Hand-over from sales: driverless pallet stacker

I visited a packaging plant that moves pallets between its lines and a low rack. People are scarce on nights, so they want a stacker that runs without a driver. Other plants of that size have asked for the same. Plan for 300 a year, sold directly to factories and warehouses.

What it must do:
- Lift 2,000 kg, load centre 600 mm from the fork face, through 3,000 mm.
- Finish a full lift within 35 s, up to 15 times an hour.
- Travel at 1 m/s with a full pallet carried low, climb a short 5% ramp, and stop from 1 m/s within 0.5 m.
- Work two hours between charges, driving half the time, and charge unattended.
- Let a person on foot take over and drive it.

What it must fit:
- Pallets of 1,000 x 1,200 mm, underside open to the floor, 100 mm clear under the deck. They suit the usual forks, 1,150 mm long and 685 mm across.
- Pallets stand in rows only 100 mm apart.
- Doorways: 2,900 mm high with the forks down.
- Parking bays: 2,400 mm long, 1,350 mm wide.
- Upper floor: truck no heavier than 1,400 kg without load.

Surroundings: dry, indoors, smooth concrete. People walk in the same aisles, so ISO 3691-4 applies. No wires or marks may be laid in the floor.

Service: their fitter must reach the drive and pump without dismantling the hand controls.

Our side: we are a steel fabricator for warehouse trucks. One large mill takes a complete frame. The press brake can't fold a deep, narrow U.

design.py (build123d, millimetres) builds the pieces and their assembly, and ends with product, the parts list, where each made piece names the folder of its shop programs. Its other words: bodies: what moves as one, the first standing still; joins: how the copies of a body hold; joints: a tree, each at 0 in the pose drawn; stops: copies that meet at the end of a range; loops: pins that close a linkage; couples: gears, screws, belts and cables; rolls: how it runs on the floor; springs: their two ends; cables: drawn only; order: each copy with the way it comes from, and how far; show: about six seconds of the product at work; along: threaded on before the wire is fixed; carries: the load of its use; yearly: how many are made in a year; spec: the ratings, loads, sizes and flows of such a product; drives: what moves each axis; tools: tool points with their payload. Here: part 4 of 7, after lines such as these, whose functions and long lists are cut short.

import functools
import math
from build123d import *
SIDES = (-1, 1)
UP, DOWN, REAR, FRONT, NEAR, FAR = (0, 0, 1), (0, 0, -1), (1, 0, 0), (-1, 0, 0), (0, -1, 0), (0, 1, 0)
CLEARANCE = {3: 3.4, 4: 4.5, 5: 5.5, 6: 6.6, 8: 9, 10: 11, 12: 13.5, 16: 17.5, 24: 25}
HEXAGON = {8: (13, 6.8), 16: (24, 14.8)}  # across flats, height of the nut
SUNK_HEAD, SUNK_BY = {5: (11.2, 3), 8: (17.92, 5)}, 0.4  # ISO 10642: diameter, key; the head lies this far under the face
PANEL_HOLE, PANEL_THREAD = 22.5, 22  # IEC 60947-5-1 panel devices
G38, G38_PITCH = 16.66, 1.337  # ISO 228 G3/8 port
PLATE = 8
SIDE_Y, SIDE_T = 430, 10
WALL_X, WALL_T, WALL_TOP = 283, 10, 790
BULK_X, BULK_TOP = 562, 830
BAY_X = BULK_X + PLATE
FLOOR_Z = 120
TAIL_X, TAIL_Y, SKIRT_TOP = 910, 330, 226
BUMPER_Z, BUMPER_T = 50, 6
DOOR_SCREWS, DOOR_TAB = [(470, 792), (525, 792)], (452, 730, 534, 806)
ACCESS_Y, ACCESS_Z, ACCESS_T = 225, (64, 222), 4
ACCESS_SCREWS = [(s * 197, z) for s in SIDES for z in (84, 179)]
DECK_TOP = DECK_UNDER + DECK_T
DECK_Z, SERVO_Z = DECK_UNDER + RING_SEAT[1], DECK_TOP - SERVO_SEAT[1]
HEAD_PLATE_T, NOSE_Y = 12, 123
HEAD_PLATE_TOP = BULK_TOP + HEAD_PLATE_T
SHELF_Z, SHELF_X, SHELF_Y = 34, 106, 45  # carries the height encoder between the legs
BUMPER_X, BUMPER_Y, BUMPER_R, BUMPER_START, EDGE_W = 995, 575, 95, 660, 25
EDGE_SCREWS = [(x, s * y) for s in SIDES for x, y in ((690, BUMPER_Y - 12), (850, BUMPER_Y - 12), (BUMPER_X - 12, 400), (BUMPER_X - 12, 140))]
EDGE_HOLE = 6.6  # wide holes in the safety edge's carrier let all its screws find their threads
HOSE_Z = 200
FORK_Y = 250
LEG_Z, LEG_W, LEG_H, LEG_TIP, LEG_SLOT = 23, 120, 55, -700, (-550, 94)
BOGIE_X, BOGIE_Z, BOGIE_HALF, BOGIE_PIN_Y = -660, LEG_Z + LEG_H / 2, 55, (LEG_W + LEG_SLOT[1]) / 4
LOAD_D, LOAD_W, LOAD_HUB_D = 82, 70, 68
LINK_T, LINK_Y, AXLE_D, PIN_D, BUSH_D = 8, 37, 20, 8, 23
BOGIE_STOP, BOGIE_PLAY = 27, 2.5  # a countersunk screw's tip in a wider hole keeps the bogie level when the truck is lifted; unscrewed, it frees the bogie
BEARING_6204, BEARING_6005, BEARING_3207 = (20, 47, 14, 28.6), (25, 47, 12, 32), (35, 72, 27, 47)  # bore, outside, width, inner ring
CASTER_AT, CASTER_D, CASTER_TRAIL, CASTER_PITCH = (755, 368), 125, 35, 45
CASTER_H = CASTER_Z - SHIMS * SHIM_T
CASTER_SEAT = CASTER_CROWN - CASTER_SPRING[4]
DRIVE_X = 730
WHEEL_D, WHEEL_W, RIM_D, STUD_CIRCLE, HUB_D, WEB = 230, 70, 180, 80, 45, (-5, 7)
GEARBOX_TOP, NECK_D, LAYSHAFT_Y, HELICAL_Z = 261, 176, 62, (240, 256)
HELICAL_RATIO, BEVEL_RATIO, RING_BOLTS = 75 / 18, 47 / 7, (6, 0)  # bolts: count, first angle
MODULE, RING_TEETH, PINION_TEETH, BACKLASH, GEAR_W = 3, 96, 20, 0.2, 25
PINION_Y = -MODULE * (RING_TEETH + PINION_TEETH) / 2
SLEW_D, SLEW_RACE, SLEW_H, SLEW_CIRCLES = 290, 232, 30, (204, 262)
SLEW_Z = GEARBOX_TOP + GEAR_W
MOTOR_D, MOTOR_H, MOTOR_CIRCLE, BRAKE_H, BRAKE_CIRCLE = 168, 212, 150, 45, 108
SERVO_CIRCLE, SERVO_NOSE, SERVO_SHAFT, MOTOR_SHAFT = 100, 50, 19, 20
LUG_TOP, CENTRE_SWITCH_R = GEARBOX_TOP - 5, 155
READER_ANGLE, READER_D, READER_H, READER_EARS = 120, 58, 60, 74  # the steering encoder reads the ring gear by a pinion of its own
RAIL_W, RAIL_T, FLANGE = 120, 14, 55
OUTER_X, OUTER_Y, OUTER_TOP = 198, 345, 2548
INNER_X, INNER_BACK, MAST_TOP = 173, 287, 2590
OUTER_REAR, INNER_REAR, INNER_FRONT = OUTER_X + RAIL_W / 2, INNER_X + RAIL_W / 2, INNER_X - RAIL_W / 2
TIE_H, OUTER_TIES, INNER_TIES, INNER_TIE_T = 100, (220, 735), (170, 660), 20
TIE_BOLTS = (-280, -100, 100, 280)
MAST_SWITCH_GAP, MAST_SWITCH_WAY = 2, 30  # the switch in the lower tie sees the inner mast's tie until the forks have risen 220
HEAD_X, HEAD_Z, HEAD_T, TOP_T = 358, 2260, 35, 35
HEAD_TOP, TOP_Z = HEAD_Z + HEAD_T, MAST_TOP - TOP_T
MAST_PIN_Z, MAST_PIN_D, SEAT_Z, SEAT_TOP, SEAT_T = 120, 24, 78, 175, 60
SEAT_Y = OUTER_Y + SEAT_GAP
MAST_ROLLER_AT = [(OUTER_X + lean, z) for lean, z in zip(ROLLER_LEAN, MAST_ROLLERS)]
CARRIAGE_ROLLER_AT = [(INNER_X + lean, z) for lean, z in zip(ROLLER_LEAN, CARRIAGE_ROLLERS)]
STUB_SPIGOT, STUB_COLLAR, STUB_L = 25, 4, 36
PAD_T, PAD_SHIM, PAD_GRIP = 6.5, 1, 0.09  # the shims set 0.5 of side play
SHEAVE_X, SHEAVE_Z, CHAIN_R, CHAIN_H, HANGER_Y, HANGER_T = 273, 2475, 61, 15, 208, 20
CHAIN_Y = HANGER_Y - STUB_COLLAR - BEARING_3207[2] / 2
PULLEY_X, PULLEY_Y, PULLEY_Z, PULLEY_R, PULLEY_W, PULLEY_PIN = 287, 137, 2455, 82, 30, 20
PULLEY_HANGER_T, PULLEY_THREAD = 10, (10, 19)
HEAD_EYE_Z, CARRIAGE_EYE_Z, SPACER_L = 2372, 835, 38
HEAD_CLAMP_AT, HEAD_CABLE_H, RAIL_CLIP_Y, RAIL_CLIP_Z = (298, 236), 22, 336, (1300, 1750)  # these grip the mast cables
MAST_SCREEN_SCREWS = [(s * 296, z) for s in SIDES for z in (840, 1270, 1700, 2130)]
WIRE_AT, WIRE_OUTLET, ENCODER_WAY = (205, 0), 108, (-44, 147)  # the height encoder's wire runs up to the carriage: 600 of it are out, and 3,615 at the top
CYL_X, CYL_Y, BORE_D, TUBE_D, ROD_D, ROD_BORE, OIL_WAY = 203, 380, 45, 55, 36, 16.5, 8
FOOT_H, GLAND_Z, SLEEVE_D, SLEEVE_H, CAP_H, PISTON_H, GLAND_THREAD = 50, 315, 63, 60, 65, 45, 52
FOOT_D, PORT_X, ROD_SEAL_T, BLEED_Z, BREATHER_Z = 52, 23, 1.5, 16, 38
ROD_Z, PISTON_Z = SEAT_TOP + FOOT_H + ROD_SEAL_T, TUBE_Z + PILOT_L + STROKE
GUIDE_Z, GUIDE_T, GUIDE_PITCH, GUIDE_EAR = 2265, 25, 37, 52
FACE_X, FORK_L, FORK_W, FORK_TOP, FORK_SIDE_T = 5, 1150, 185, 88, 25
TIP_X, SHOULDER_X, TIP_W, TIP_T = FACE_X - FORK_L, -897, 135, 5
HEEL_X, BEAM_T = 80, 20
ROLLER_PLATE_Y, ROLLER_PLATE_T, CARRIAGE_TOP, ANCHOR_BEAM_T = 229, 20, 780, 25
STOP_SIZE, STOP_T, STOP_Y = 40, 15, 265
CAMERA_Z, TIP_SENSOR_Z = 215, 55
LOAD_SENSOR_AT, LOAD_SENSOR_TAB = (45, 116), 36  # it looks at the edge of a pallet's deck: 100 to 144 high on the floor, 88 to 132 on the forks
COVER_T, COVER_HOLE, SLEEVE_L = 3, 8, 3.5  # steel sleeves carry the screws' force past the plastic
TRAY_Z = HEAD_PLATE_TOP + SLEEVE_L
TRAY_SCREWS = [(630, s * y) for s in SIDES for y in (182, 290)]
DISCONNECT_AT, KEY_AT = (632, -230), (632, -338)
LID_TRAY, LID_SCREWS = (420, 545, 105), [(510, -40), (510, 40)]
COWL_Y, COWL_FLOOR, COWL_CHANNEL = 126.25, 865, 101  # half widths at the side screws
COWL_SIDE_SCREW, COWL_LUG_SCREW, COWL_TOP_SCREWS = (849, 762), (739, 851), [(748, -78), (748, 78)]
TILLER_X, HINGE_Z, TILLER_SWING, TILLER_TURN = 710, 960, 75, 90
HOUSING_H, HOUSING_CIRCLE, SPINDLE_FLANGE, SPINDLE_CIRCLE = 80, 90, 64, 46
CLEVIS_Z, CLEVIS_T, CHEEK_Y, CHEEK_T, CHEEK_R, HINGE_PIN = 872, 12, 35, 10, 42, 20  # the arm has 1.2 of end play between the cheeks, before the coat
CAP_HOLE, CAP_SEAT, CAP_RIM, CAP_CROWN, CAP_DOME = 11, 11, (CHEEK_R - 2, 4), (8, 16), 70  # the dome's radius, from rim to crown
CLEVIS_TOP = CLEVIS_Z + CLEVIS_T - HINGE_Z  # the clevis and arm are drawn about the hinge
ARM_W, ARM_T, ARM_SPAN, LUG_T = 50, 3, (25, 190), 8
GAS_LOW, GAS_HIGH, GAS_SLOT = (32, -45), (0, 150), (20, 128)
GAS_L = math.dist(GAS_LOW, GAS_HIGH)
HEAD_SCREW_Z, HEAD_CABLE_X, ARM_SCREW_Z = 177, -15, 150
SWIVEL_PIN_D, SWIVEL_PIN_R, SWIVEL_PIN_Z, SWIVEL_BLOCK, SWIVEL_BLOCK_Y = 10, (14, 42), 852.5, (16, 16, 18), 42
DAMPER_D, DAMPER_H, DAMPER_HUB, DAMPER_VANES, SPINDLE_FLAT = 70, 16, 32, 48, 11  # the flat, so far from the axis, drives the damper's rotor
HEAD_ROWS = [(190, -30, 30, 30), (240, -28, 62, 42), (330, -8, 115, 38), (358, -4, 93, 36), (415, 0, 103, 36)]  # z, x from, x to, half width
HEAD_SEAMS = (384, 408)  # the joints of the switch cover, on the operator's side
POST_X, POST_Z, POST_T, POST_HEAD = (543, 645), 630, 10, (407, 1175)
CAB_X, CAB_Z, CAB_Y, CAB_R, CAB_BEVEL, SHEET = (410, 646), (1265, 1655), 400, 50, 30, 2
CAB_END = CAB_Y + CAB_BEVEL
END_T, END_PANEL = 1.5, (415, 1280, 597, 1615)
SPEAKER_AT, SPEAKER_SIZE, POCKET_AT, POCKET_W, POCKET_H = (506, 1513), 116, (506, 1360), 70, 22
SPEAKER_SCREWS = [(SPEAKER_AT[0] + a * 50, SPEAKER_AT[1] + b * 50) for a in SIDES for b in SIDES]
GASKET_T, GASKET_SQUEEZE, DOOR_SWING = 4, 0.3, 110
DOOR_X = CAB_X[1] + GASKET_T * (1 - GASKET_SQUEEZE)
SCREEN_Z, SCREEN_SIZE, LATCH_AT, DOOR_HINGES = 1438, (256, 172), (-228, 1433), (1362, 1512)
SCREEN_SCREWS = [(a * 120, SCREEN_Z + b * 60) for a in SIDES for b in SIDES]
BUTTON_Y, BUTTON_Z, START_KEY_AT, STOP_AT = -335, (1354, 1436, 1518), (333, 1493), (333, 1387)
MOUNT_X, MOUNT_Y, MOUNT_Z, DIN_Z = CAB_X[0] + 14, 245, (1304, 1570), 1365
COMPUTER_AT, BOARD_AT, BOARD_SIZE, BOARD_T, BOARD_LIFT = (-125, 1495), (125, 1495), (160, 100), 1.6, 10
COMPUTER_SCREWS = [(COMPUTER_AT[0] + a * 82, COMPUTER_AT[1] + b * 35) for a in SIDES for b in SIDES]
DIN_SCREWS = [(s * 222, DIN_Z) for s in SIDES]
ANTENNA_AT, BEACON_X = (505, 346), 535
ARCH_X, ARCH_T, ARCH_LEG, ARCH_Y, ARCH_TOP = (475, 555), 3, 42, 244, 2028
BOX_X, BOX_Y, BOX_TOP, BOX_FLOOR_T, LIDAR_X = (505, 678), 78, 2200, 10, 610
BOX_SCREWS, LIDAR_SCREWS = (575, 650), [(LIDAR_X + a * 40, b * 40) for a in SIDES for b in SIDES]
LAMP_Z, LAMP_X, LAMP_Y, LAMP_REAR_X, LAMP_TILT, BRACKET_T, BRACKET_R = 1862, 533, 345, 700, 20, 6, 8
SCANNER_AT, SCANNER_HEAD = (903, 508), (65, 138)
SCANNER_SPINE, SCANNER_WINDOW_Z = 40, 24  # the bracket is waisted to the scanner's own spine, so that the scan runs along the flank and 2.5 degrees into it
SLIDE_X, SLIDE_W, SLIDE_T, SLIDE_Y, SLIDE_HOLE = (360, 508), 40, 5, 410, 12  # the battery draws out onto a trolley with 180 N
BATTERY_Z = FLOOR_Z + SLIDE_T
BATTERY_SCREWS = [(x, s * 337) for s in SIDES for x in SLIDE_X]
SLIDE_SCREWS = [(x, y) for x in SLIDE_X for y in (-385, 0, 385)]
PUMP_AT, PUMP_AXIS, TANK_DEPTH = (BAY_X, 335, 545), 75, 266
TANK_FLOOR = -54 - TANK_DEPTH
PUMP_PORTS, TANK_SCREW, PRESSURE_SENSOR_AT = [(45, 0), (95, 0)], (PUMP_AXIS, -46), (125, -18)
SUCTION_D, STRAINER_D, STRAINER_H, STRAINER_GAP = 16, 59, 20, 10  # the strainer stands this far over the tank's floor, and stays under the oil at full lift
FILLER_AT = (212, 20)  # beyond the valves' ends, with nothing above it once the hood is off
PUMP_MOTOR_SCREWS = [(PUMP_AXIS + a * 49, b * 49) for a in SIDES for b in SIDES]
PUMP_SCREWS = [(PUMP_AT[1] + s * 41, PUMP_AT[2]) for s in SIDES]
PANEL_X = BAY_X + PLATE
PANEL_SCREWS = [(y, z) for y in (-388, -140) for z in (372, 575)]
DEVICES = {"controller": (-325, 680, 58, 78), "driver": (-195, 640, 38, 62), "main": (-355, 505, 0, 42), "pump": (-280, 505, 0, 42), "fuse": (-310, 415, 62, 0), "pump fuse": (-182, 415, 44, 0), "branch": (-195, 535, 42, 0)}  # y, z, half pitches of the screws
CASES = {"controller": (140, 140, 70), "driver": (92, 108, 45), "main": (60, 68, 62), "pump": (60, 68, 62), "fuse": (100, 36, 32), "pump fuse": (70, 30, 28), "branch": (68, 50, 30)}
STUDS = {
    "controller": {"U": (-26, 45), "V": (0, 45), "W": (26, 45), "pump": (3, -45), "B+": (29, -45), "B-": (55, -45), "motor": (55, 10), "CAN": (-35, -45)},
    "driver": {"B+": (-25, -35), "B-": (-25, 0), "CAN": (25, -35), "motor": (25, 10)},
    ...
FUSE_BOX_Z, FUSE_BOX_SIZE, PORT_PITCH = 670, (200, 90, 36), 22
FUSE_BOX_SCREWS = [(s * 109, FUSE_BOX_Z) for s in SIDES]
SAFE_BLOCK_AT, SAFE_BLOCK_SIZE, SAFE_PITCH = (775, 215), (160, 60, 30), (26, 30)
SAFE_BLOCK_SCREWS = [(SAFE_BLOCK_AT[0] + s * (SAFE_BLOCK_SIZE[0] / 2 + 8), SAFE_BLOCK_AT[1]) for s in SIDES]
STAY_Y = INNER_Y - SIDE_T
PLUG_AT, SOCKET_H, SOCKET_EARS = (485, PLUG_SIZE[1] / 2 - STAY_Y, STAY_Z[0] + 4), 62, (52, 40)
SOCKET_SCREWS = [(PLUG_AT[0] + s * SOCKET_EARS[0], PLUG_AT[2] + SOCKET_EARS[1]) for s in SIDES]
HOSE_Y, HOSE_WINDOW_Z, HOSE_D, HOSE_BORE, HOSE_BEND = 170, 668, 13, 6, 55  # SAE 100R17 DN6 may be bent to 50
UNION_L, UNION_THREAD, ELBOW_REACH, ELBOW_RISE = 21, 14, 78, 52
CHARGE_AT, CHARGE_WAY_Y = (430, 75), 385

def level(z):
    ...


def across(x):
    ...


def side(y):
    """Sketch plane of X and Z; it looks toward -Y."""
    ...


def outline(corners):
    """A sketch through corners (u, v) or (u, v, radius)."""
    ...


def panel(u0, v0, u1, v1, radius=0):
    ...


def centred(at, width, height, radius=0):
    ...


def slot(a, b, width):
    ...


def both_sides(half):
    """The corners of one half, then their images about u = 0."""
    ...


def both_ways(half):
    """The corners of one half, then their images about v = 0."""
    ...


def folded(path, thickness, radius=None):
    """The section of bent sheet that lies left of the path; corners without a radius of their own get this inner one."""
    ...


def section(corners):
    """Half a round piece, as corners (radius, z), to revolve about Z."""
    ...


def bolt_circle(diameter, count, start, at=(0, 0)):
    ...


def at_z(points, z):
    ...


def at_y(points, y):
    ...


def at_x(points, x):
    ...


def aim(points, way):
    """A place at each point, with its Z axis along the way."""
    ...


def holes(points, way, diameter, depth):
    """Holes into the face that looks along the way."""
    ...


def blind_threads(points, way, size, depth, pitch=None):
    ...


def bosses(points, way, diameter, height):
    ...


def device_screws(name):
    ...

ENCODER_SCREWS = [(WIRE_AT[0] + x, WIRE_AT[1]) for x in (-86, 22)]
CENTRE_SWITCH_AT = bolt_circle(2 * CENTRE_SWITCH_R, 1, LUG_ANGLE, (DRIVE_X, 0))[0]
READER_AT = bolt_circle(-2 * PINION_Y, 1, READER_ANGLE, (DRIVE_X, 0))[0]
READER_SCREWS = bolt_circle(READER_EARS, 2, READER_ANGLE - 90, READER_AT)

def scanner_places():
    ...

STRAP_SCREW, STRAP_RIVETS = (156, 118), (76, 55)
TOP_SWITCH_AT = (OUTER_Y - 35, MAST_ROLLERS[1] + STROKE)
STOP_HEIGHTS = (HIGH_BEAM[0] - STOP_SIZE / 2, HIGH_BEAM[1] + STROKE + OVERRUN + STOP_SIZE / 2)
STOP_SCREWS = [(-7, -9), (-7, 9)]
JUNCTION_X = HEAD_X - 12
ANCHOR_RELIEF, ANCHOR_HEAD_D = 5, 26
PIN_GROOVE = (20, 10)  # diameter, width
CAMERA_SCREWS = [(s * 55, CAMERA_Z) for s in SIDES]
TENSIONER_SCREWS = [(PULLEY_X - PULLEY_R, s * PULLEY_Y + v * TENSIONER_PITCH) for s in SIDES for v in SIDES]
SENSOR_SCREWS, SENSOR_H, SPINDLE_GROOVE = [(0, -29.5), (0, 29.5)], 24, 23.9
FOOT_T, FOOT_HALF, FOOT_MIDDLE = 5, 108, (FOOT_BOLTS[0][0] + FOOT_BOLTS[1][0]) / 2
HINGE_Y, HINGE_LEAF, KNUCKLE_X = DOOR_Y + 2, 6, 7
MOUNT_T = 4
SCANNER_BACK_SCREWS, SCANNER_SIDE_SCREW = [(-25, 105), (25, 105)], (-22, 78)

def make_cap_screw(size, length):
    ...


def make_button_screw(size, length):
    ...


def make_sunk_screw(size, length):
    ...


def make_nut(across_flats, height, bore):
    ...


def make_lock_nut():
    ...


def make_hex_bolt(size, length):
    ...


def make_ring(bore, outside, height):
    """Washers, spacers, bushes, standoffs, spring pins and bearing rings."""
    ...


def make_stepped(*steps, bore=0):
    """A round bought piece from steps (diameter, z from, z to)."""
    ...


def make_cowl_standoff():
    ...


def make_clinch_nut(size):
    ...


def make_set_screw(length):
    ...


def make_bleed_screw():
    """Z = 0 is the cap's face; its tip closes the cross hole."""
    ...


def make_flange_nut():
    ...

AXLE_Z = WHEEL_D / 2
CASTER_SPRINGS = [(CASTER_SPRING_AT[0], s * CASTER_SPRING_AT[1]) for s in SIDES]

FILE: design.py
def make_manifold():
    """X = 0 lies on the bulkhead. Relief, check and lowering valves and the pressure sensor are screwed in; the pump hangs below it in the tank, and draws through a pipe and strainer."""
    with BuildPart() as part:
        extrude(level(-35) * panel(0, -60, 140, 60, 3), 70)
        bosses([(140, -25, 0)], REAR, 38, 60)
        bosses([(140, 28, 10)], REAR, 24, 36)
        bosses(at_y([PRESSURE_SENSOR_AT], -60), NEAR, 19, 45)
        bosses([(PUMP_AXIS, 0, -35)], DOWN, 96, 22)
        pump_under, inlet = -150, STRAINER_GAP + TANK_FLOOR
        extrude(level(pump_under) * centred((PUMP_AXIS, 0), 68, 62, 8), 93)
        bosses([(PUMP_AXIS, 0, inlet)], UP, SUCTION_D, pump_under - inlet)
        bosses([(PUMP_AXIS, 0, inlet)], UP, STRAINER_D, STRAINER_H)
        blind_threads([(0, s * 41, 0) for s in SIDES], FRONT, 10, 20)
        blind_threads(at_z(PUMP_MOTOR_SCREWS, 35), UP, 6, 12)
        for s in SIDES:
            blind_threads(at_y([TANK_SCREW], s * 48), (0, s, 0), 6, 12)
        holes(at_y(PUMP_PORTS, -60), NEAR, G38, 14)
    return part.part


def make_oil_tank():
    with BuildPart() as part:
        extrude(level(-57 - TANK_DEPTH) * panel(10, -68, 248, 68, 25), TANK_DEPTH)
        fillet(part.edges().filter_by(Axis.Z, reverse=True), 10)
        extrude(level(TANK_FLOOR) * panel(13, -65, 245, 65, 22), TANK_DEPTH - 6, mode=Mode.SUBTRACT)
        fillet(part.edges(Select.LAST).filter_by(Axis.Z, reverse=True), 7)
        bosses([(PUMP_AXIS, 0, -60)], UP, 104, 25)
        bosses(at_z([FILLER_AT], -57), UP, 30, 8)
        bosses(at_z([FILLER_AT], -49), UP, 36, 18)  # the breather cap with its dipstick
        holes([(PUMP_AXIS, 0, -35)], UP, 96, 26)
        for s in SIDES:
            bosses(at_y([TANK_SCREW], s * 50), (0, s, 0), 14, 4)
            holes(at_y([TANK_SCREW], s * 54), (0, s, 0), CLEARANCE[6], 8)
    return part.part


def make_pump_motor():
    with BuildPart() as part:
        extrude(level(35) * centred((PUMP_AXIS, 0), 116, 116, 10), 8)
        bosses([(PUMP_AXIS, 0, 43)], UP, 114, 172)
        bosses([(PUMP_AXIS, 0, 215)], UP, 118, 20)
        bosses([(PUMP_AXIS + s * 25, 0, 235) for s in SIDES], UP, 10, 14)
        holes(at_z(PUMP_MOTOR_SCREWS, 43), UP, CLEARANCE[6], 8)
    return part.part


def make_union(diameter, length):
    """A straight G3/8 union; Z = 0 is the port's face."""
    with BuildPart() as part:
        add(make_nut(22, 9, 0))
        add(make_stepped((G38, -12, 0), (diameter, 9, length)))
        holes([(0, 0, length)], UP, HOSE_BORE, length + 12)
    return part.part


def make_hose_elbow():
    """Z = 0 is the port's face. Its swivel nut draws it onto the union's cone; the ferrule looks along +X."""
    with BuildPart() as part:
        add(Pos(Z=UNION_L - 10) * make_nut(19, 16, 0))
        holes([(0, 0, UNION_L)], UP, UNION_THREAD, 10)
        bosses([(ELBOW_RISE, 0, ELBOW_REACH)], FRONT, 17, 28)
        with BuildLine(Plane.XZ) as way:
            FilletPolyline((0, UNION_L), (0, ELBOW_REACH), (ELBOW_RISE, ELBOW_REACH), radius=20)
        for diameter, mode in ((10, Mode.ADD), (HOSE_BORE, Mode.SUBTRACT)):
            with BuildSketch(level(UNION_L)):
                Circle(diameter / 2)
            sweep(path=way.line, mode=mode)
    return part.part


def make_device(name):
    """A switchgear case on a foot plate, about the middle of its back; its terminals look along +X."""
    with BuildPart() as part:
        (y, z, across_half, up_half), (width, height, depth) = DEVICES[name], CASES[name]
        extrude(across(0) * centred((0, 0), max(width, 2 * across_half + 16), max(height, 2 * up_half + 16), 4), 5)
        extrude(across(5) * centred((0, 0), width, height, 6), depth - 5)
        bosses(at_x(STUDS[name].values(), depth), REAR, 12, 14)
        holes([(5, u - y, v - z) for u, v in device_screws(name)], REAR, CLEARANCE[5], 5)
    return part.part


def m12_sockets(points, way):
    """Each with its key."""
    bosses(points, way, 14, 8)
    holes([Vector(at) + Vector(way) * 8 for at in points], way, 11, 6)
    bosses([Vector(at) + (0, 5, 0) for at in points], way, 2, 8)


def make_fuse_box():
    """About the middle of its back: nine keyed M12 sockets above, nine below and seven on its face."""
    with BuildPart() as part:
        width, height, depth = FUSE_BOX_SIZE
        extrude(across(0) * centred((0, 0), width + 36, 40, 6), 5)
        extrude(across(0) * centred((0, 0), width, height, 6), depth)
        for s in SIDES:
            m12_sockets([(20, k * PORT_PITCH, s * height / 2) for k in range(-4, 5)], (0, 0, s))
        m12_sockets([(depth, k * PORT_PITCH, 0) for k in range(-3, 4)], REAR)
        holes([(5, y, 0) for y, z in FUSE_BOX_SCREWS], REAR, CLEARANCE[5], 5)
    return part.part


def safe_socket(column, row):
    """Columns 0 to 5 run to the rear; row -1 is the near one."""
    return SAFE_BLOCK_AT[0] + (column - 2.5) * SAFE_PITCH[0], SAFE_BLOCK_AT[1] + row * SAFE_PITCH[1] / 2


def make_safe_block():
    """On the deck, with twelve keyed M12 sockets on top."""
    with BuildPart() as part:
        length, width, height = SAFE_BLOCK_SIZE
        extrude(level(DECK_TOP) * centred(SAFE_BLOCK_AT, length, width, 6), height)
        extrude(level(DECK_TOP) * slot(*SAFE_BLOCK_SCREWS, 16), 5)
        m12_sockets(at_z([safe_socket(column, row) for column in range(6) for row in SIDES], DECK_TOP + height), UP)
        holes(at_z(SAFE_BLOCK_SCREWS, DECK_TOP), DOWN, CLEARANCE[5], 5)
    return part.part


def make_charging_block():
    with BuildPart() as part:
        extrude(side(12) * centred((0, 0), 164, 60, 6), 12)
        for s in SIDES:
            extrude(side(15) * centred((s * 30, 0), 48, 44, 4), 3)
        holes([(s * 70, 12, 0) for s in SIDES], FAR, CLEARANCE[6], 12)
    return part.part


def make_wire_encoder():
    """About the wire's outlet, on its shelf."""
    with BuildPart() as part:
        extrude(panel(-94, -25, 30, 25, 3), 4)
        extrude(side(0) * panel(-76, 4, 12, 92, 20), 25, both=True)
        bosses([(-32, -25, 48)], NEAR, 58, 30)
        bosses([(0, 0, 60)], UP, 10, WIRE_OUTLET - 60)
        holes([(x - WIRE_AT[0], y - WIRE_AT[1], 4) for x, y in ENCODER_SCREWS], UP, CLEARANCE[5], 4)
    return part.part


def make_camera():
    with BuildPart() as part:
        extrude(across(-28) * centred((0, 0), 92, 32, 10), 28)
        extrude(across(-4) * centred((0, 0), 126, 20, 6), 4)
        holes([(-28, y, 0) for y in (-28, 0, 28)], FRONT, 12, 1.5)
        holes([(-4, y, 0) for y, z in CAMERA_SCREWS], FRONT, CLEARANCE[5], 4)
    return part.part


# ---- Bought units that show


def make_cable_junction():
    """On the head tie: the fork cables plug into its overhang, the mast cables leave toward -X."""
    with BuildPart() as part:
        extrude(panel(-8, -22, 34, 22, 3), 36)
        holes([(0, v, 36) for v in (-14, 14)], UP, CLEARANCE[6], 36)
        bosses([(34, s * 13, 20) for s in SIDES], REAR, 6, 1.5)  # the cover's screws
    return part.part


def make_earthing_strap():
    with BuildPart() as part:
        extrude(across(0) * folded([(0, 14), (0, 3 - STRAP_SCREW[1]), (16, 3 - STRAP_SCREW[1])], 3, 3), 11, both=True)
        holes([(0, 3, 0)], FAR, CLEARANCE[6], 3)
        bosses([(0, 3, z - STRAP_SCREW[1]) for z in STRAP_RIVETS], FAR, 7, 1.5)
    return part.part


def make_safety_edge():
    with BuildPart() as part:
        rim = lambda out: outline(both_ways([(BUMPER_START, BUMPER_Y + out), (BUMPER_X + out, BUMPER_Y + out, BUMPER_R + out)]))
        under = BUMPER_Z - BUMPER_T
        extrude(level(under - 10) * rim(EDGE_W), 19)
        fillet([e for e in part.edges().filter_by(Axis.Z, reverse=True) if e.center().X > BUMPER_START + 1], 5)
        extrude(level(under) * rim(0.5), 10, mode=Mode.SUBTRACT)
        extrude(level(under - 10) * rim(-24), 10, mode=Mode.SUBTRACT)
        holes(at_z(EDGE_SCREWS, under), UP, EDGE_HOLE, 10)
    return part.part


def make_scanner_body():
    """It hangs head down; the window is a piece of its own between head and cap."""
    with BuildPart() as part:
        low, top = SCANNER_HEAD
        extrude(level(low) * panel(-32, -40, 35, 40, 6), top - low)
        extrude(side(0) * outline([(-32, low), (-32, 20), (-20, 20), (-20, SCANNER_WINDOW_Z), (-27, SCANNER_WINDOW_Z), (-27, low)]), SCANNER_SPINE / 2, both=True)
        extrude(level(SCANNER_WINDOW_Z) * outline(both_ways([(-26, 36, 4), (36, 36, 30)])), -14)
        bosses([(x, s * 30, top) for x in (-14, 18) for s in SIDES], UP, 7, 3)  # the lid's screws
        blind_threads(at_x(SCANNER_BACK_SCREWS, -32), FRONT, 5, 10)
        for s in SIDES:
            blind_threads(at_y([SCANNER_SIDE_SCREW, (SCANNER_SIDE_SCREW[0], 125)], s * 40), (0, s, 0), 4, 8)
    return part.part


def make_scanner_window():
    """A rib parts the sender's band from the receiver's."""
    with BuildPart() as part:
        revolve(section([(0, SCANNER_WINDOW_Z), (21, SCANNER_WINDOW_Z), (27, SCANNER_HEAD[0]), (0, SCANNER_HEAD[0])]), Axis.Z)
        bosses([(0, 0, SCANNER_WINDOW_Z + 13)], UP, 49, 3)
    return part.part


def make_lidar():
    with BuildPart() as part:
        head = BOX_TOP - ARCH_TOP - BOX_FLOOR_T
        extrude(centred((0, 0), 108, 108, 14), head - 14)
        revolve(section([(0, head - 14), (44, head - 14), (44, head + 2), (36, head + 2), (41, head + 24), (46, head + 24), (46, head + 31, 4), (0, head + 33)]), Axis.Z)
        blind_threads([(x - LIDAR_X, y, 0) for x, y in LIDAR_SCREWS], DOWN, 6, 12)
    return part.part


def make_spot_lamp():
    """It stands on its foot at Z = 0 and shines along +X, tilted down."""
    with BuildPart() as part:
        axis = Plane((18, 0, 88), x_dir=FAR, z_dir=(math.cos(math.radians(LAMP_TILT)), 0, -math.sin(math.radians(LAMP_TILT))))
        for depth, shrink in ((-44, 18), (-34, 3), (-28, 0), (42, 0)):
            with BuildSketch(axis.offset(depth)):
                Ellipse(75 - shrink, 45 - shrink * 0.8)
        loft(ruled=True)
        with BuildSketch(axis.offset(42)):
            Ellipse(69, 39)
        extrude(amount=-2, mode=Mode.SUBTRACT)
        extrude(centred((0, 0), 36, 46, 4), 22)
        extrude(level(22) * centred((0, 0), 22, 26, 3), 36)
        blind_threads([(0, 0, 0)], DOWN, 8, 14)
    return part.part


def make_panel_device(front, behind=40, neck=16):
    """A 22 mm panel device: Z = 0 is the panel's face; front is its profile there."""
    with BuildPart() as part:
        revolve(section([(0, -behind), (9.5, -behind), (9.5, -neck), (PANEL_THREAD / 2, -neck), (PANEL_THREAD / 2, 0), *front]), Axis.Z)
    return part.part


def make_push_button():
    return make_panel_device([(15, 0), (15, 9, 2), (11.5, 9), (11.5, 11, 1), (0, 11.5)])


def make_stop_button():
    return make_panel_device([(15, 0), (15, 10), (10, 10), (10, 23), (20, 23), (20, 35, 5), (0, 37)])


def make_key_switch(key, neck=16):
    with BuildPart() as part:
        add(make_panel_device([(15, 0), (15, 12, 2), (9, 12), (9, 16), (0, 16)], neck=neck))
        extrude(side(0) * outline(both_sides([(4, 15), (4, 16 + key * 0.4), (12, 16 + key * 0.4, 2), (12, 16 + key, 3)])), 2, both=True)
    return part.part


def make_disconnect():
    """It goes through the head plate from below; Z = 0 is the plate's top."""
    with BuildPart() as part:
        add(make_stepped((50, -54, -HEAD_PLATE_T), (PANEL_THREAD, -HEAD_PLATE_T, 10), (16, 10, 40), (8, 40, 52)))
        bosses([(0, s * 15, -54) for s in SIDES], DOWN, 10, 16)
    return part.part


def make_disconnect_knob():
    with BuildPart() as part:
        revolve(section([(11.5, 14), (15, 14), (15, 40), (27, 44), (29, 60, 7), (0, 66), (0, 54), (4, 54), (4, 40), (11.5, 40)]), Axis.Z)
    return part.part


def make_antenna():
    with BuildPart() as part:
        add(make_panel_device([(12, 0), (12, 3), (7, 3), (7, 36), (4.5, 40), (3.5, 162, 2), (0, 162)], 24))
        extrude(centred((0, 0), 76, 60, 6), 3)
        bosses([(a * 28, b * 20, 3) for a in SIDES for b in SIDES], UP, 7, 1.5)
    return part.part


def make_beacon():
    return make_panel_device([(48, 0), (48, 8), (50, 8), (48, 150, 46), (0, 151)], 26)


def make_speaker():
    with BuildPart() as part:
        extrude(centred((0, 0), SPEAKER_SIZE, SPEAKER_SIZE, 5), 10)
        bosses([(0, 0, 0)], DOWN, 88, 40)
        holes([(x - SPEAKER_AT[0], z - SPEAKER_AT[1], 10) for x, z in SPEAKER_SCREWS], UP, CLEARANCE[4], 10)
        holes([(x - SPEAKER_AT[0], z - SPEAKER_AT[1], 10) for x, z in SPEAKER_SCREWS], UP, 8.5, 2)
    return part.part


def make_screen_case():
    """X = 0 lies on the door."""
    with BuildPart() as part:
        w, h = SCREEN_SIZE
        extrude(across(0) * centred((0, 0), w, h, 4), 9)
        extrude(across(0) * centred((0, 0), w - 34, h - 22, 3), -38)
        extrude(across(7) * centred((0, 0), w - 32, h - 30), 2, mode=Mode.SUBTRACT)
        holes([(0, y, z - SCREEN_Z) for y, z in SCREEN_SCREWS], FRONT, 4, 7)
    return part.part


def make_screen_glass():
    with BuildPart() as part:
        extrude(across(7) * centred((0, 0), SCREEN_SIZE[0] - 32, SCREEN_SIZE[1] - 30), 1.5)
    return part.part


LATCH_L, LATCH_SQUARE, TONGUE_T = 18, 8, 3


def make_door_latch():
    """The housing; Z = 0 is the door's face."""
    return make_stepped((PANEL_THREAD, -LATCH_L, 0), (28, 0, 1.5), bore=14.05)


def make_latch_handle():
    with BuildPart() as part:
        extrude(level(1.55) * slot((0, -31), (0, 31), 28), 6)
        fillet(part.faces().sort_by(Axis.Z)[-1].edges(), 3)
        bosses([(0, 0, 1.55)], DOWN, 14, LATCH_L + 1.6)
        extrude(level(-LATCH_L - 0.05) * centred((0, 0), LATCH_SQUARE, LATCH_SQUARE), 0.2 - TONGUE_T)
        blind_threads([(0, 0, 0.15 - LATCH_L - TONGUE_T)], DOWN, 6, 10)
    return part.part


def make_latch_tongue():
    """It sits on the handle's square, and is cranked to lie behind the rim of the door's opening."""
    with BuildPart() as part:
        back, rim = -LATCH_L - 0.05, CAB_X[1] - DOOR_X - 2 * SHEET
        extrude(side(0) * folded([(10, back), (-16, back), (-22, rim), (-38, rim)], TONGUE_T, 2), 9, both=True)
        for s in SIDES:  # ramps draw the door onto its gasket
            extrude(across(-22) * outline([(s * 3, rim), (s * 9, rim), (s * 9, rim - 2)]), -16, mode=Mode.SUBTRACT)
        extrude(level(back) * centred((0, 0), LATCH_SQUARE + 0.05, LATCH_SQUARE + 0.05), -TONGUE_T, mode=Mode.SUBTRACT)
    return part.part


def make_door_hinge():
    """X = 0 lies on the door. The fixed leaf steps down to the shell, and its outer knuckles carry the stop."""
    with BuildPart() as part:
        step = CAB_X[1] - DOOR_X - SHEET
        stop = [Vector(KNUCKLE_X, 0) + Vector(HINGE_LEAF - KNUCKLE_X, -reach).rotate(Axis.Z, DOOR_SWING) for reach in (3, 9.5)]
        extrude(panel(step, 6, HINGE_LEAF, 22), 22, both=True)
        for z in (-22, 11):
            bosses([(KNUCKLE_X, 0, z)], UP, 11, 11)
            extrude(level(z) * outline([(3, 0), *[(p.X, p.Y) for p in stop], (HINGE_LEAF, 9.5), (3, 9.5)]), 11)
        bosses([(KNUCKLE_X, 0, -11)], UP, 5, 22)
        holes([(HINGE_LEAF, 14, v) for v in (-14, 14)], REAR, CLEARANCE[4], HINGE_LEAF - step)
    return part.part


def make_door_leaf():
    with BuildPart() as part:
        extrude(panel(0, -22, HINGE_LEAF, -6), 22, both=True)
        extrude(panel(2, -6, HINGE_LEAF, 0), 10.9, both=True)
        bosses([(KNUCKLE_X, 0, -10.9)], UP, 11, 21.8)
        holes([(KNUCKLE_X, 0, 11)], UP, 5.05, 22)
        holes([(HINGE_LEAF, -14, v) for v in (-14, 14)], REAR, CLEARANCE[4], HINGE_LEAF)
    return part.part


def make_computer():
    with BuildPart() as part:
        extrude(across(0) * centred((0, 0), 180, 100, 4), 3)
        extrude(across(3) * centred((0, 0), 148, 120, 4), 62)
        with Locations(*[(65, y, 0) for y in range(-60, 61, 12)]):
            Box(16, 5, 120, mode=Mode.SUBTRACT)
        holes([(3, y - COMPUTER_AT[0], z - COMPUTER_AT[1]) for y, z in COMPUTER_SCREWS], REAR, CLEARANCE[4], 3)
    return part.part


def make_din_rail():
    """EN 60715 top-hat rail, 35 x 7.5."""
    with BuildPart() as part:
        extrude(side(0) * outline(both_ways([(0, 13.5), (6.5, 13.5), (6.5, 17.5), (7.5, 17.5), (7.5, 12.5), (1, 12.5)])), 230, both=True)
        holes([(1, y, 0) for y, z in DIN_SCREWS], REAR, CLEARANCE[4], 1)
    return part.part


def make_din_module(width, height, depth, poles, decks=1):
    with BuildPart() as part:
        profile = [(3, 14.5), (3, height / 2), (depth * 0.7, height / 2), (depth * 0.7, height / 2 - 14), (depth, height / 2 - 14)]
        extrude(side(0) * outline(both_ways([(7.5, 17.5), (6.5, 17.5), (6.5, 14.5), *profile])), width / 2, both=True)
        for x, reach in ((depth * 0.7, height / 2 - 7), (depth, height / 2 - 21))[:decks]:
            with Locations(*[(x, (k + 0.5 - poles / 2) * width / poles, s * reach) for k in range(poles) for s in SIDES]):
                Box(8, 4, 5, mode=Mode.SUBTRACT)
    return part.part


def make_tiller_head():
    """About the tiller's hinge: switch housing, belly switch, butterfly throttles and two loop grips."""
    with BuildPart() as part:
        loft([level(z) * panel(x0, -y, x1, y, 10) for z, x0, x1, y in HEAD_ROWS], ruled=True)
        extrude(level(ARM_SPAN[1] - 25) * centred((0, 0), ARM_W - 2 * ARM_T - 0.4, ARM_W - 2 * ARM_T - 0.4, 4), 25)
        with BuildPart() as belly:
            extrude(side(0) * outline([(14, 405), (106, 405), (100, 440, 25), (50, 466, 45), (14, 460, 12)]), 39, both=True)
            fillet([e for e in belly.edges().filter_by(Axis.Y, reverse=True) if e.center().Z > 410], 5)
        grips = Plane((70, 0, 385), x_dir=FAR, z_dir=(1, 0, -0.14))
        for s in SIDES:
            with BuildLine(grips) as loop:
                FilletPolyline((s * 25, 5), (s * 206, -18), (s * 170, -128), (s * 25, -150), radius=44)
            with BuildSketch(Plane(loop.line @ 0, z_dir=loop.line % 0)):
                Circle(15)
            sweep(path=loop.line)
            extrude(grips * outline([(s * 25, -70), (s * 110, -100, 60), (s * 182, -86), (s * 156, -124), (s * 25, -149)]), 13, both=True)
            extrude(side(s * 50) * outline([(-12, 395, 8), (30, 372, 10), (88, 385, 10), (50, 420, 20), (-12, 420, 8)]), 16, both=True)
            blind_threads([(0, s * (ARM_W / 2 - ARM_T - 0.2), HEAD_SCREW_Z)], (0, s, 0), 6, 10)
            holes([grips.from_local_coords((s * 132, -116, 15.5))], grips.z_dir, 8, 6)  # the shells' screws
            holes([(106, s * 19, 398), (102, s * 24, 372)], REAR, 8, 9)
        for z in HEAD_SEAMS:
            extrude(level(z) * panel(90, -45, 110, 45), 1.5, mode=Mode.SUBTRACT)
        holes([(HEAD_CABLE_X, 0, ARM_SPAN[1] - 25)], DOWN, 8, 8)
    return part.part


def make_gas_tube():
    """Z = 0 is its eye; it runs along +Z toward the rod."""
    with BuildPart() as part:
        add(make_stepped((8, 6, 14), (18, 14, 116)))
        bosses([(0, -4, 0)], FAR, 15, 8)
        holes([(0, -4, 0)], NEAR, 8.1, 8)
        holes([(0, 0, 116)], UP, 8.1, 98)
    return part.part


def make_gas_rod():
    with BuildPart() as part:
        bosses([(0, 0, GAS_L - 6)], DOWN, 7.99, 110)
        bosses([(0, -4, GAS_L)], FAR, 15, 8)
        holes([(0, -4, GAS_L)], NEAR, 8.1, 8)
    return part.part


# ---- Places


def place(point, way=UP, x_way=REAR):
    return Plane(point, x_dir=x_way, z_dir=way).location


def pair(x, y, z):
    """Near, then far."""
    return [Pos(x, s * y, z) for s in SIDES]


def turned_pair(x, y, z):
    """For a piece drawn for the far side: the near copy is turned about Z."""
    return [Pos(x, s * y, z) * Rot(Z=90 - 90 * s) for s in SIDES]


def flipped_pair(z):
    return [Pos(0, 0, z) * Rot(X=90 - 90 * s) for s in SIDES]


def outward(points, y):
    """Places at the points (x, z) on both flanks, looking out; a negative y looks in from -y."""
    return [place((x, s * abs(y), z), (0, s * math.copysign(1, y), 0)) for s in SIDES for x, z in points]


def lifted(places, by):
    return [at * Pos(Z=by) for at in places]


DRIVE = Pos(DRIVE_X, 0, 0)
WHEEL = place((DRIVE_X, 0, AXLE_Z), FAR)
PINION = Pos(DRIVE_X, PINION_Y, GEARBOX_TOP) * Rot(Z=180 / PINION_TEETH)
READER_PINION = Pos(*READER_AT, GEARBOX_TOP) * Rot(Z=READER_ANGLE + 180 / PINION_TEETH)
PINIONS = [PINION, READER_PINION]

MOTOR_TOP = DECK_Z + MOTOR_H
BOGIES = [place((BOGIE_X, s * FORK_Y, BOGIE_Z), FAR) for s in SIDES]
LOAD_ROLLERS = [place((BOGIE_X + a * BOGIE_HALF, s * FORK_Y, LOAD_D / 2), FAR) for s in SIDES for a in SIDES]
LOAD_BEARINGS = [at * Rot(X=90 - 90 * s) * Pos(Z=LOAD_W / 2 - BEARING_6204[2]) for at in LOAD_ROLLERS for s in SIDES]
CASTERS = pair(*CASTER_AT, 0)
CASTER_SEATS = [at * Pos(*xy, CASTER_SEAT) for at in CASTERS for xy in CASTER_SPRINGS]
MAST_STUBS = outward(MAST_ROLLER_AT, INNER_BACK)
CARRIAGE_STUBS = outward(CARRIAGE_ROLLER_AT, ROLLER_PLATE_Y)
SHEAVE_STUBS = outward([(SHEAVE_X, SHEAVE_Z)], -HANGER_Y)
STUBS = MAST_STUBS + CARRIAGE_STUBS + SHEAVE_STUBS
PULLEY_FACE = PULLEY_Y - PULLEY_W / 2 - 0.25
ANCHORS = pair(SHEAVE_X + CHAIN_R, CHAIN_Y, HEAD_EYE_Z) + pair(SHEAVE_X - CHAIN_R, CHAIN_Y, CARRIAGE_EYE_Z)
ANCHOR_SEATS = aim([(*tuple(at.position)[:2], z) for at, z in zip(ANCHORS, 2 * [HEAD_Z - SPACER_L] + 2 * [CARRIAGE_TOP - ANCHOR_BEAM_T])], DOWN)
ANCHOR_TOPS = [Pos(*tuple(at.position)[:2], z) for at, z in zip(ANCHORS, 2 * [HEAD_TOP] + 2 * [CARRIAGE_TOP])]
STOP_BLOCKS = [place((INNER_FRONT - STOP_T / 2, s * STOP_Y, z), FRONT, (0, s, 0)) for z in STOP_HEIGHTS for s in SIDES]
TILLER = Pos(TILLER_X, 0, HINGE_Z)
SWIVEL = Pos(TILLER_X, 0, HEAD_PLATE_TOP)
DAMPER = SWIVEL * place((0, 0, -HOUSING_H), DOWN)
GAS_WAY = ((GAS_LOW[0] - GAS_HIGH[0]) / GAS_L, 0, (GAS_LOW[1] - GAS_HIGH[1]) / GAS_L)
GAS = TILLER * place((GAS_HIGH[0], 0, GAS_HIGH[1]), GAS_WAY, (GAS_WAY[2], 0, -GAS_WAY[0]))
POST_Y, END_Y, MOUNT_FACE, DOOR_FACE = SIDE_Y + POST_T, CAB_END + END_T, MOUNT_X + MOUNT_T, DOOR_X + SHEET
BOARD = place((MOUNT_X + BOARD_LIFT, *BOARD_AT), REAR, FAR)
SIDE_BRACKETS = [place((LAMP_X, s * ARCH_Y, LAMP_Z), UP, (0, s, 0)) for s in SIDES]
LAMPS = [at * Pos(X=LAMP_Y - ARCH_Y) for at in SIDE_BRACKETS] + [Pos(LAMP_REAR_X, 0, LAMP_Z)]
SCANNERS = scanner_places()
BUTTONS = aim([(CAB_X[1], BUTTON_Y, z) for z in BUTTON_Z], REAR)
STOP_BUTTONS = aim(at_x([STOP_AT], CAB_X[1]), REAR) + outward([POCKET_AT], CAB_END - POCKET_H + END_T)
START_KEY = place((CAB_X[1], *START_KEY_AT), REAR, UP)
ANTENNAS = pair(*ANTENNA_AT, CAB_Z[1])
PANEL_SWITCHES = [Pos(*DISCONNECT_AT, HEAD_PLATE_TOP), Pos(*KEY_AT, HEAD_PLATE_TOP) * Rot(Z=90)]
LATCH, KEY_NECK = place((DOOR_FACE, *LATCH_AT), REAR, FAR), 20
HINGES = [Pos(DOOR_FACE, HINGE_Y, z) for z in DOOR_HINGES]
ANCHOR_PINS = [at * place((0, -ANCHOR_HEAD_D / 2, 0), FAR) for at in ANCHORS]
HEAD_CLAMPS = pair(*HEAD_CLAMP_AT, HEAD_TOP)
RAIL_CLIPS = [place((OUTER_REAR, s * RAIL_CLIP_Y, z), REAR, (0, s, 0)) for s in SIDES for z in RAIL_CLIP_Z]
SMALL_SENSORS = [Pos(*CENTRE_SWITCH_AT, LUG_TOP + 2), place((OUTER_REAR - RAIL_T + 0.5, *TOP_SWITCH_AT), REAR, UP)]
MAST_SWITCH_X = INNER_REAR + INNER_TIE_T + MAST_SWITCH_GAP
MAST_SWITCH = place((MAST_SWITCH_X, 0, OUTER_TIES[0]), REAR, UP)
BATTERY_SOCKET = place(PLUG_AT, DOWN)
FORK_SENSORS = aim([(TIP_X + 1, s * FORK_Y, TIP_SENSOR_Z) for s in SIDES] + at_x([LOAD_SENSOR_AT], HEEL_X - 44), REAR)
INNER_SIDES, OUTER_SIDES = (pair(0, FORK_Y + s * (FORK_W - FORK_SIDE_T) / 2, 0) for s in SIDES)
COWL_SEATS = aim(at_z(COWL_TOP_SCREWS, COWL_FLOOR - COVER_T), UP) + outward([COWL_SIDE_SCREW, COWL_LUG_SCREW], NOSE_Y)
GUIDE_SCREWS = [(CYL_X + a * GUIDE_PITCH, GUIDE_Z + GUIDE_T / 2) for a in SIDES]
PUMP = Pos(PUMP_AT)
CYLINDER_PORTS = [place((CYL_X + PORT_X, s * CYL_Y, HOSE_Z), REAR, UP) for s in SIDES]
CABINET_FEET = turned_pair(FOOT_MIDDLE, SIDE_Y, CAB_Z[0])
SHELF_TOP, BEAM_UNDER = SHELF_Z + PLATE, CARRIAGE_TOP - ANCHOR_BEAM_T


def on_crank(radius):
    """On the line of the swivel pin, looking to the rear."""
    return place((TILLER_X + radius, 0, SWIVEL_PIN_Z), REAR, UP)


DIN_MODULES = {"Safety controller": (-145, (90, 100, 110, 12)), "Network switch": (-77.5, (45, 100, 95, 3)), "DC converter": (-35, (40, 100, 100, 4)), "Terminal strip": (87.5, (205, 70, 48, 39, 2))}
DIN_ENDS = pair(MOUNT_FACE, 195, DIN_Z)


def behind(places, sheet):
    """The back of the sheet that these stand on, looking away from it."""
    return [at * Pos(Z=-sheet) * Rot(X=180) for at in places]


def cap_screws(size, length, places, travel=None):
    return f"ISO4762 M{size}x{length}", lambda: make_cap_screw(size, length), places, travel or length + 3


def button_screws(size, length, places):
    return f"ISO7380 M{size}x{length}", lambda: make_button_screw(size, length), places, length + 3


def clinch_nuts(size, places):
    return f"CLINCH M{size}", lambda: make_clinch_nut(size), places, 5


def sleeves(bore, outside, length, places, travel):
    return f"steel spacer sleeve {bore:g} x {outside:g} x {length:g}", lambda: make_ring(bore, outside, length), places, travel


def grommets(hole, wall, places, bore=None):
    return f"push-in rubber grommet for a {hole} hole", lambda: make_stepped((hole, -wall - 1, 0), (hole + 5, 0, 1.5), bore=bore or hole - 3), places, wall + 4


def drive_circle(diameter, count, start, z):
    return aim(at_z(bolt_circle(diameter, count, start, (DRIVE_X, 0)), z), UP)


# name: what is bought, its shape, its places, and the way in along its axis
# Screws of M6 and up are class 8.8 or better. Every screw without a lock nut goes in with medium-strength thread locker.
FASTENERS = {
    "Access screw": button_screws(8, 12, aim(at_x(ACCESS_SCREWS, TAIL_X + ACCESS_T), REAR)),
    "Door screw": button_screws(8, 18, outward(DOOR_SCREWS, SIDE_Y)),
    "Caster screw": cap_screws(10, 20, [at * place((a * CASTER_PITCH, b * CASTER_PITCH, CASTER_H - 6), DOWN) for at in CASTERS for a in SIDES for b in SIDES], 220),
    "Edge screw": button_screws(5, 16, aim(at_z(EDGE_SCREWS, BUMPER_Z - BUMPER_T - 10), DOWN)),
    "Wheel nut": ("DIN6923 M12 serrated flange nut", make_flange_nut, [WHEEL * at for at in aim(at_z(bolt_circle(STUD_CIRCLE, 5, 0), WEB[0]), DOWN)], 35),
    "Ring screw": cap_screws(10, 70, drive_circle(SLEW_CIRCLES[0], *RING_BOLTS, SLEW_Z + SLEW_H)),
    "Deck screw": cap_screws(10, 35, drive_circle(SLEW_CIRCLES[1], 8, 22.5, DECK_TOP)),
    "Motor screw": cap_screws(8, 25, drive_circle(MOTOR_CIRCLE, 4, 45, DECK_Z + 12), MOTOR_H + 20),
    "Brake screw": cap_screws(6, 55, drive_circle(BRAKE_CIRCLE, 3, 60, MOTOR_TOP + BRAKE_H)),
    "Encoder screw": cap_screws(4, 12, [DRIVE * at for at in aim(at_z(SENSOR_SCREWS, MOTOR_TOP + BRAKE_H + 4), UP)]),
    "Servo screw": cap_screws(6, 20, aim(at_z(bolt_circle(SERVO_CIRCLE, 4, 45, (DRIVE_X, PINION_Y)), SERVO_Z + 10), UP)),
    "Steering encoder screw": cap_screws(5, 16, aim(at_z(READER_SCREWS, DECK_TOP + 5), UP), 80),
    "Safe block screw": cap_screws(5, 16, aim(at_z(SAFE_BLOCK_SCREWS, DECK_TOP + 5), UP)),
    "Socket screw": cap_screws(6, 14, aim(at_y(SOCKET_SCREWS, 6 - STAY_Y), FAR)),
    "Bogie stop pin": ("ISO10642 M8x20", lambda: make_sunk_screw(PIN_D, 20), aim([(BOGIE_X + BOGIE_STOP, s * FORK_Y - LEG_W / 2 + SUNK_BY, BOGIE_Z) for s in SIDES], NEAR), 25),
    "Pinion screw": cap_screws(6, 16, behind(PINIONS, 3)),
    "Mast bolt": ("ISO4017 M16x35", lambda: make_hex_bolt(16, 35), aim([(WALL_X + WALL_T, y, z) for y in TIE_BOLTS for z in OUTER_TIES], REAR), 120),
    "Foot set screw": ("ISO4026 M8x12", lambda: make_set_screw(12), outward([(CYL_X, SEAT_TOP - 13)], CYL_Y + 24), 16),
    "Pin set screw": ("ISO4026 M8x30", lambda: make_set_screw(30), behind(pair(OUTER_X, SEAT_Y + SEAT_T / 2, MAST_PIN_Z), PIN_GROOVE[0] / 2 + 30), 35),
    "Bleed screw": ("hydraulic bleed screw M8 with cone seat, 250 bar", make_bleed_screw, aim([(CYL_X - TUBE_D / 2, s * CYL_Y, TOP_Z - CAP_H + BLEED_Z) for s in SIDES], FRONT), 20),
    "Breather": ("sintered bronze breather plug M5", lambda: make_stepped((5, -5, 0), (8, 0, 5)), aim([(CYL_X - SLEEVE_D / 2, s * CYL_Y, GLAND_Z + BREATHER_Z) for s in SIDES], FRONT), 8),
    "Rod seal": ("self-centring bonded seal M20, 20.7 x 28 x 1.5", lambda: make_ring(20.7, 28, ROD_SEAL_T), [at for s in SIDES for z, way in ((ROD_Z - ROD_SEAL_T, UP), (PISTON_Z, DOWN)) for at in aim([(CYL_X, s * CYL_Y, z)], way)], 32),
    "Pad shim": ("DIN988 13x24x1 shim", lambda: make_ring(13, 24, PAD_SHIM), lifted(STUBS[:8], STUB_L), 5),
    "Clamp screw": cap_screws(5, 40, lifted(HEAD_CLAMPS, 30)),
    "Clip screw": button_screws(5, 12, lifted(RAIL_CLIPS, 4)),
    "Guide screw": cap_screws(6, 65, outward(GUIDE_SCREWS, OUTER_Y + GUIDE_EAR + 0.2)),
    "Cylinder screw": cap_screws(12, 55, pair(CYL_X, CYL_Y, MAST_TOP)),
    "Mast screen screw": button_screws(5, 8, aim(at_x(MAST_SCREEN_SCREWS, OUTER_REAR + SHEET), REAR)),
    "Pulley screw": cap_screws(10, 25, outward([(PULLEY_X, PULLEY_Z)], PULLEY_HANGER_T - PULLEY_FACE)),
    "Stop screw": cap_screws(8, 25, [at * Pos(u, v, STOP_T / 2) for at in STOP_BLOCKS for u, v in STOP_SCREWS]),
    "Junction screw": cap_screws(6, 45, [Pos(JUNCTION_X, s * PULLEY_Y + v, HEAD_TOP + 36) for s in SIDES for v in (-14, 14)]),
    "Anchor nut": ("ISO4032 M16", lambda: make_nut(*HEXAGON[16], 16), ANCHOR_SEATS, 150),
    "Anchor locknut": ("ISO4035 M16", lambda: make_nut(HEXAGON[16][0], 8, 16), lifted(ANCHOR_SEATS, HEXAGON[16][1]), 135),
    "Anchor top nut": ("ISO4035 M16", lambda: make_nut(HEXAGON[16][0], 8, 16), ANCHOR_TOPS, -175),
    "Wire encoder screw": cap_screws(5, 12, aim(at_z(ENCODER_SCREWS, SHELF_TOP + 4), UP)),
    "Wire screw": cap_screws(5, 10, aim(at_z([WIRE_AT], BEAM_UNDER), DOWN)),
    "Tensioner screw": cap_screws(5, 12, aim(at_z(TENSIONER_SCREWS, BEAM_UNDER - 4), DOWN)),
    "Camera screw": cap_screws(5, 12, aim(at_x(CAMERA_SCREWS, HEEL_X - BEAM_T - 4), FRONT)),
    "Strap screw": button_screws(6, 12, aim(at_y([STRAP_SCREW], -SEAT_Y - SEAT_T - 3), NEAR)),
    "Battery screw": cap_screws(8, 20, aim(at_z(BATTERY_SCREWS, BATTERY_Z + 6), UP)),
    "Battery sleeve": sleeves(8.2, SLIDE_HOLE - 0.1, SLIDE_T, aim(at_z(BATTERY_SCREWS, FLOOR_Z), UP), 8),
    "Slide screw": ("ISO10642 M5x12", lambda: make_sunk_screw(5, 12), aim(at_z(SLIDE_SCREWS, BATTERY_Z - SUNK_BY), UP), 15),
    "Pump screw": cap_screws(10, 25, aim(at_x(PUMP_SCREWS, BULK_X), FRONT)),
    "Pump motor screw": cap_screws(6, 16, [PUMP * Pos(*at, 43) for at in PUMP_MOTOR_SCREWS], 215),
    "Tank screw": button_screws(6, 16, [PUMP * at for at in outward([TANK_SCREW], 54)]),
    "Fuse box screw": cap_screws(5, 12, aim(at_x(FUSE_BOX_SCREWS, BAY_X + 5), REAR)),
    "Plate screw": cap_screws(8, 16, aim(at_x(PANEL_SCREWS, PANEL_X), REAR)),
    "Device screw": cap_screws(5, 12, aim(at_x([p for name in DEVICES for p in device_screws(name)], PANEL_X + 5), REAR)),
    "Contact screw": button_screws(6, 20, aim(at_y([(CHARGE_AT[0] + s * 70, CHARGE_AT[1]) for s in SIDES], SIDE_Y + 12), FAR)),
    "Housing screw": cap_screws(8, 20, behind([SWIVEL * Pos(at) for at in bolt_circle(HOUSING_CIRCLE, 4, 45)], HEAD_PLATE_T + 10), 100),
    "Sensor screw": cap_screws(4, 30, [DAMPER * Pos(*at, DAMPER_H + 4) for at in SENSOR_SCREWS]),
    "Clevis screw": cap_screws(8, 25, [TILLER * Pos(*at, CLEVIS_TOP) for at in bolt_circle(SPINDLE_CIRCLE, 4, 45)], 150),
    "Cap screw": button_screws(8, 25, outward([(TILLER_X, HINGE_Z)], CHEEK_Y + CHEEK_T + CAP_SEAT + 0.2)),
    "Spring screw": button_screws(8, 60, [TILLER * at for at in aim(at_y([GAS_HIGH], -ARM_W / 2), NEAR)]),
    "Spring nut": ("ISO7040 M8", make_lock_nut, [TILLER * at for at in aim(at_y([GAS_HIGH], ARM_W / 2), FAR)], 15),
    "Head screw": button_screws(6, 10, outward([(TILLER_X, HINGE_Z + HEAD_SCREW_Z)], ARM_W / 2)),
    "Arm screw": button_screws(5, 6, [TILLER * place((ARM_W / 2, 0, ARM_SCREW_Z), REAR, UP)]),
    "Hood screw": button_screws(6, 16, [Pos(x, y, TRAY_Z + SHEET * (y < 0)) for x, y in TRAY_SCREWS]),
    "Lid screw": button_screws(6, 16, aim(at_z(LID_SCREWS, TRAY_Z), UP)),
    "Cowl standoff": ("hexagon standoff M6 x 20, male and female", make_cowl_standoff, aim(at_z(COWL_TOP_SCREWS, HEAD_PLATE_TOP), UP), 13),
    "Cowl screw": button_screws(6, 12, lifted(COWL_SEATS, SLEEVE_L)),
    "Cover sleeve": sleeves(6.2, COVER_HOLE - 0.1, SLEEVE_L, aim(at_z(TRAY_SCREWS + LID_SCREWS, HEAD_PLATE_TOP), UP) + COWL_SEATS, 8),
    "Guide sleeve": sleeves(6.2, COVER_HOLE - 0.1, GUIDE_EAR + 0.2, outward(GUIDE_SCREWS, OUTER_Y), GUIDE_EAR + 3),
    "Cap sleeve": sleeves(8.2, CAP_HOLE - 0.1, CAP_SEAT + 0.2, outward([(TILLER_X, HINGE_Z)], CHEEK_Y + CHEEK_T), 20),
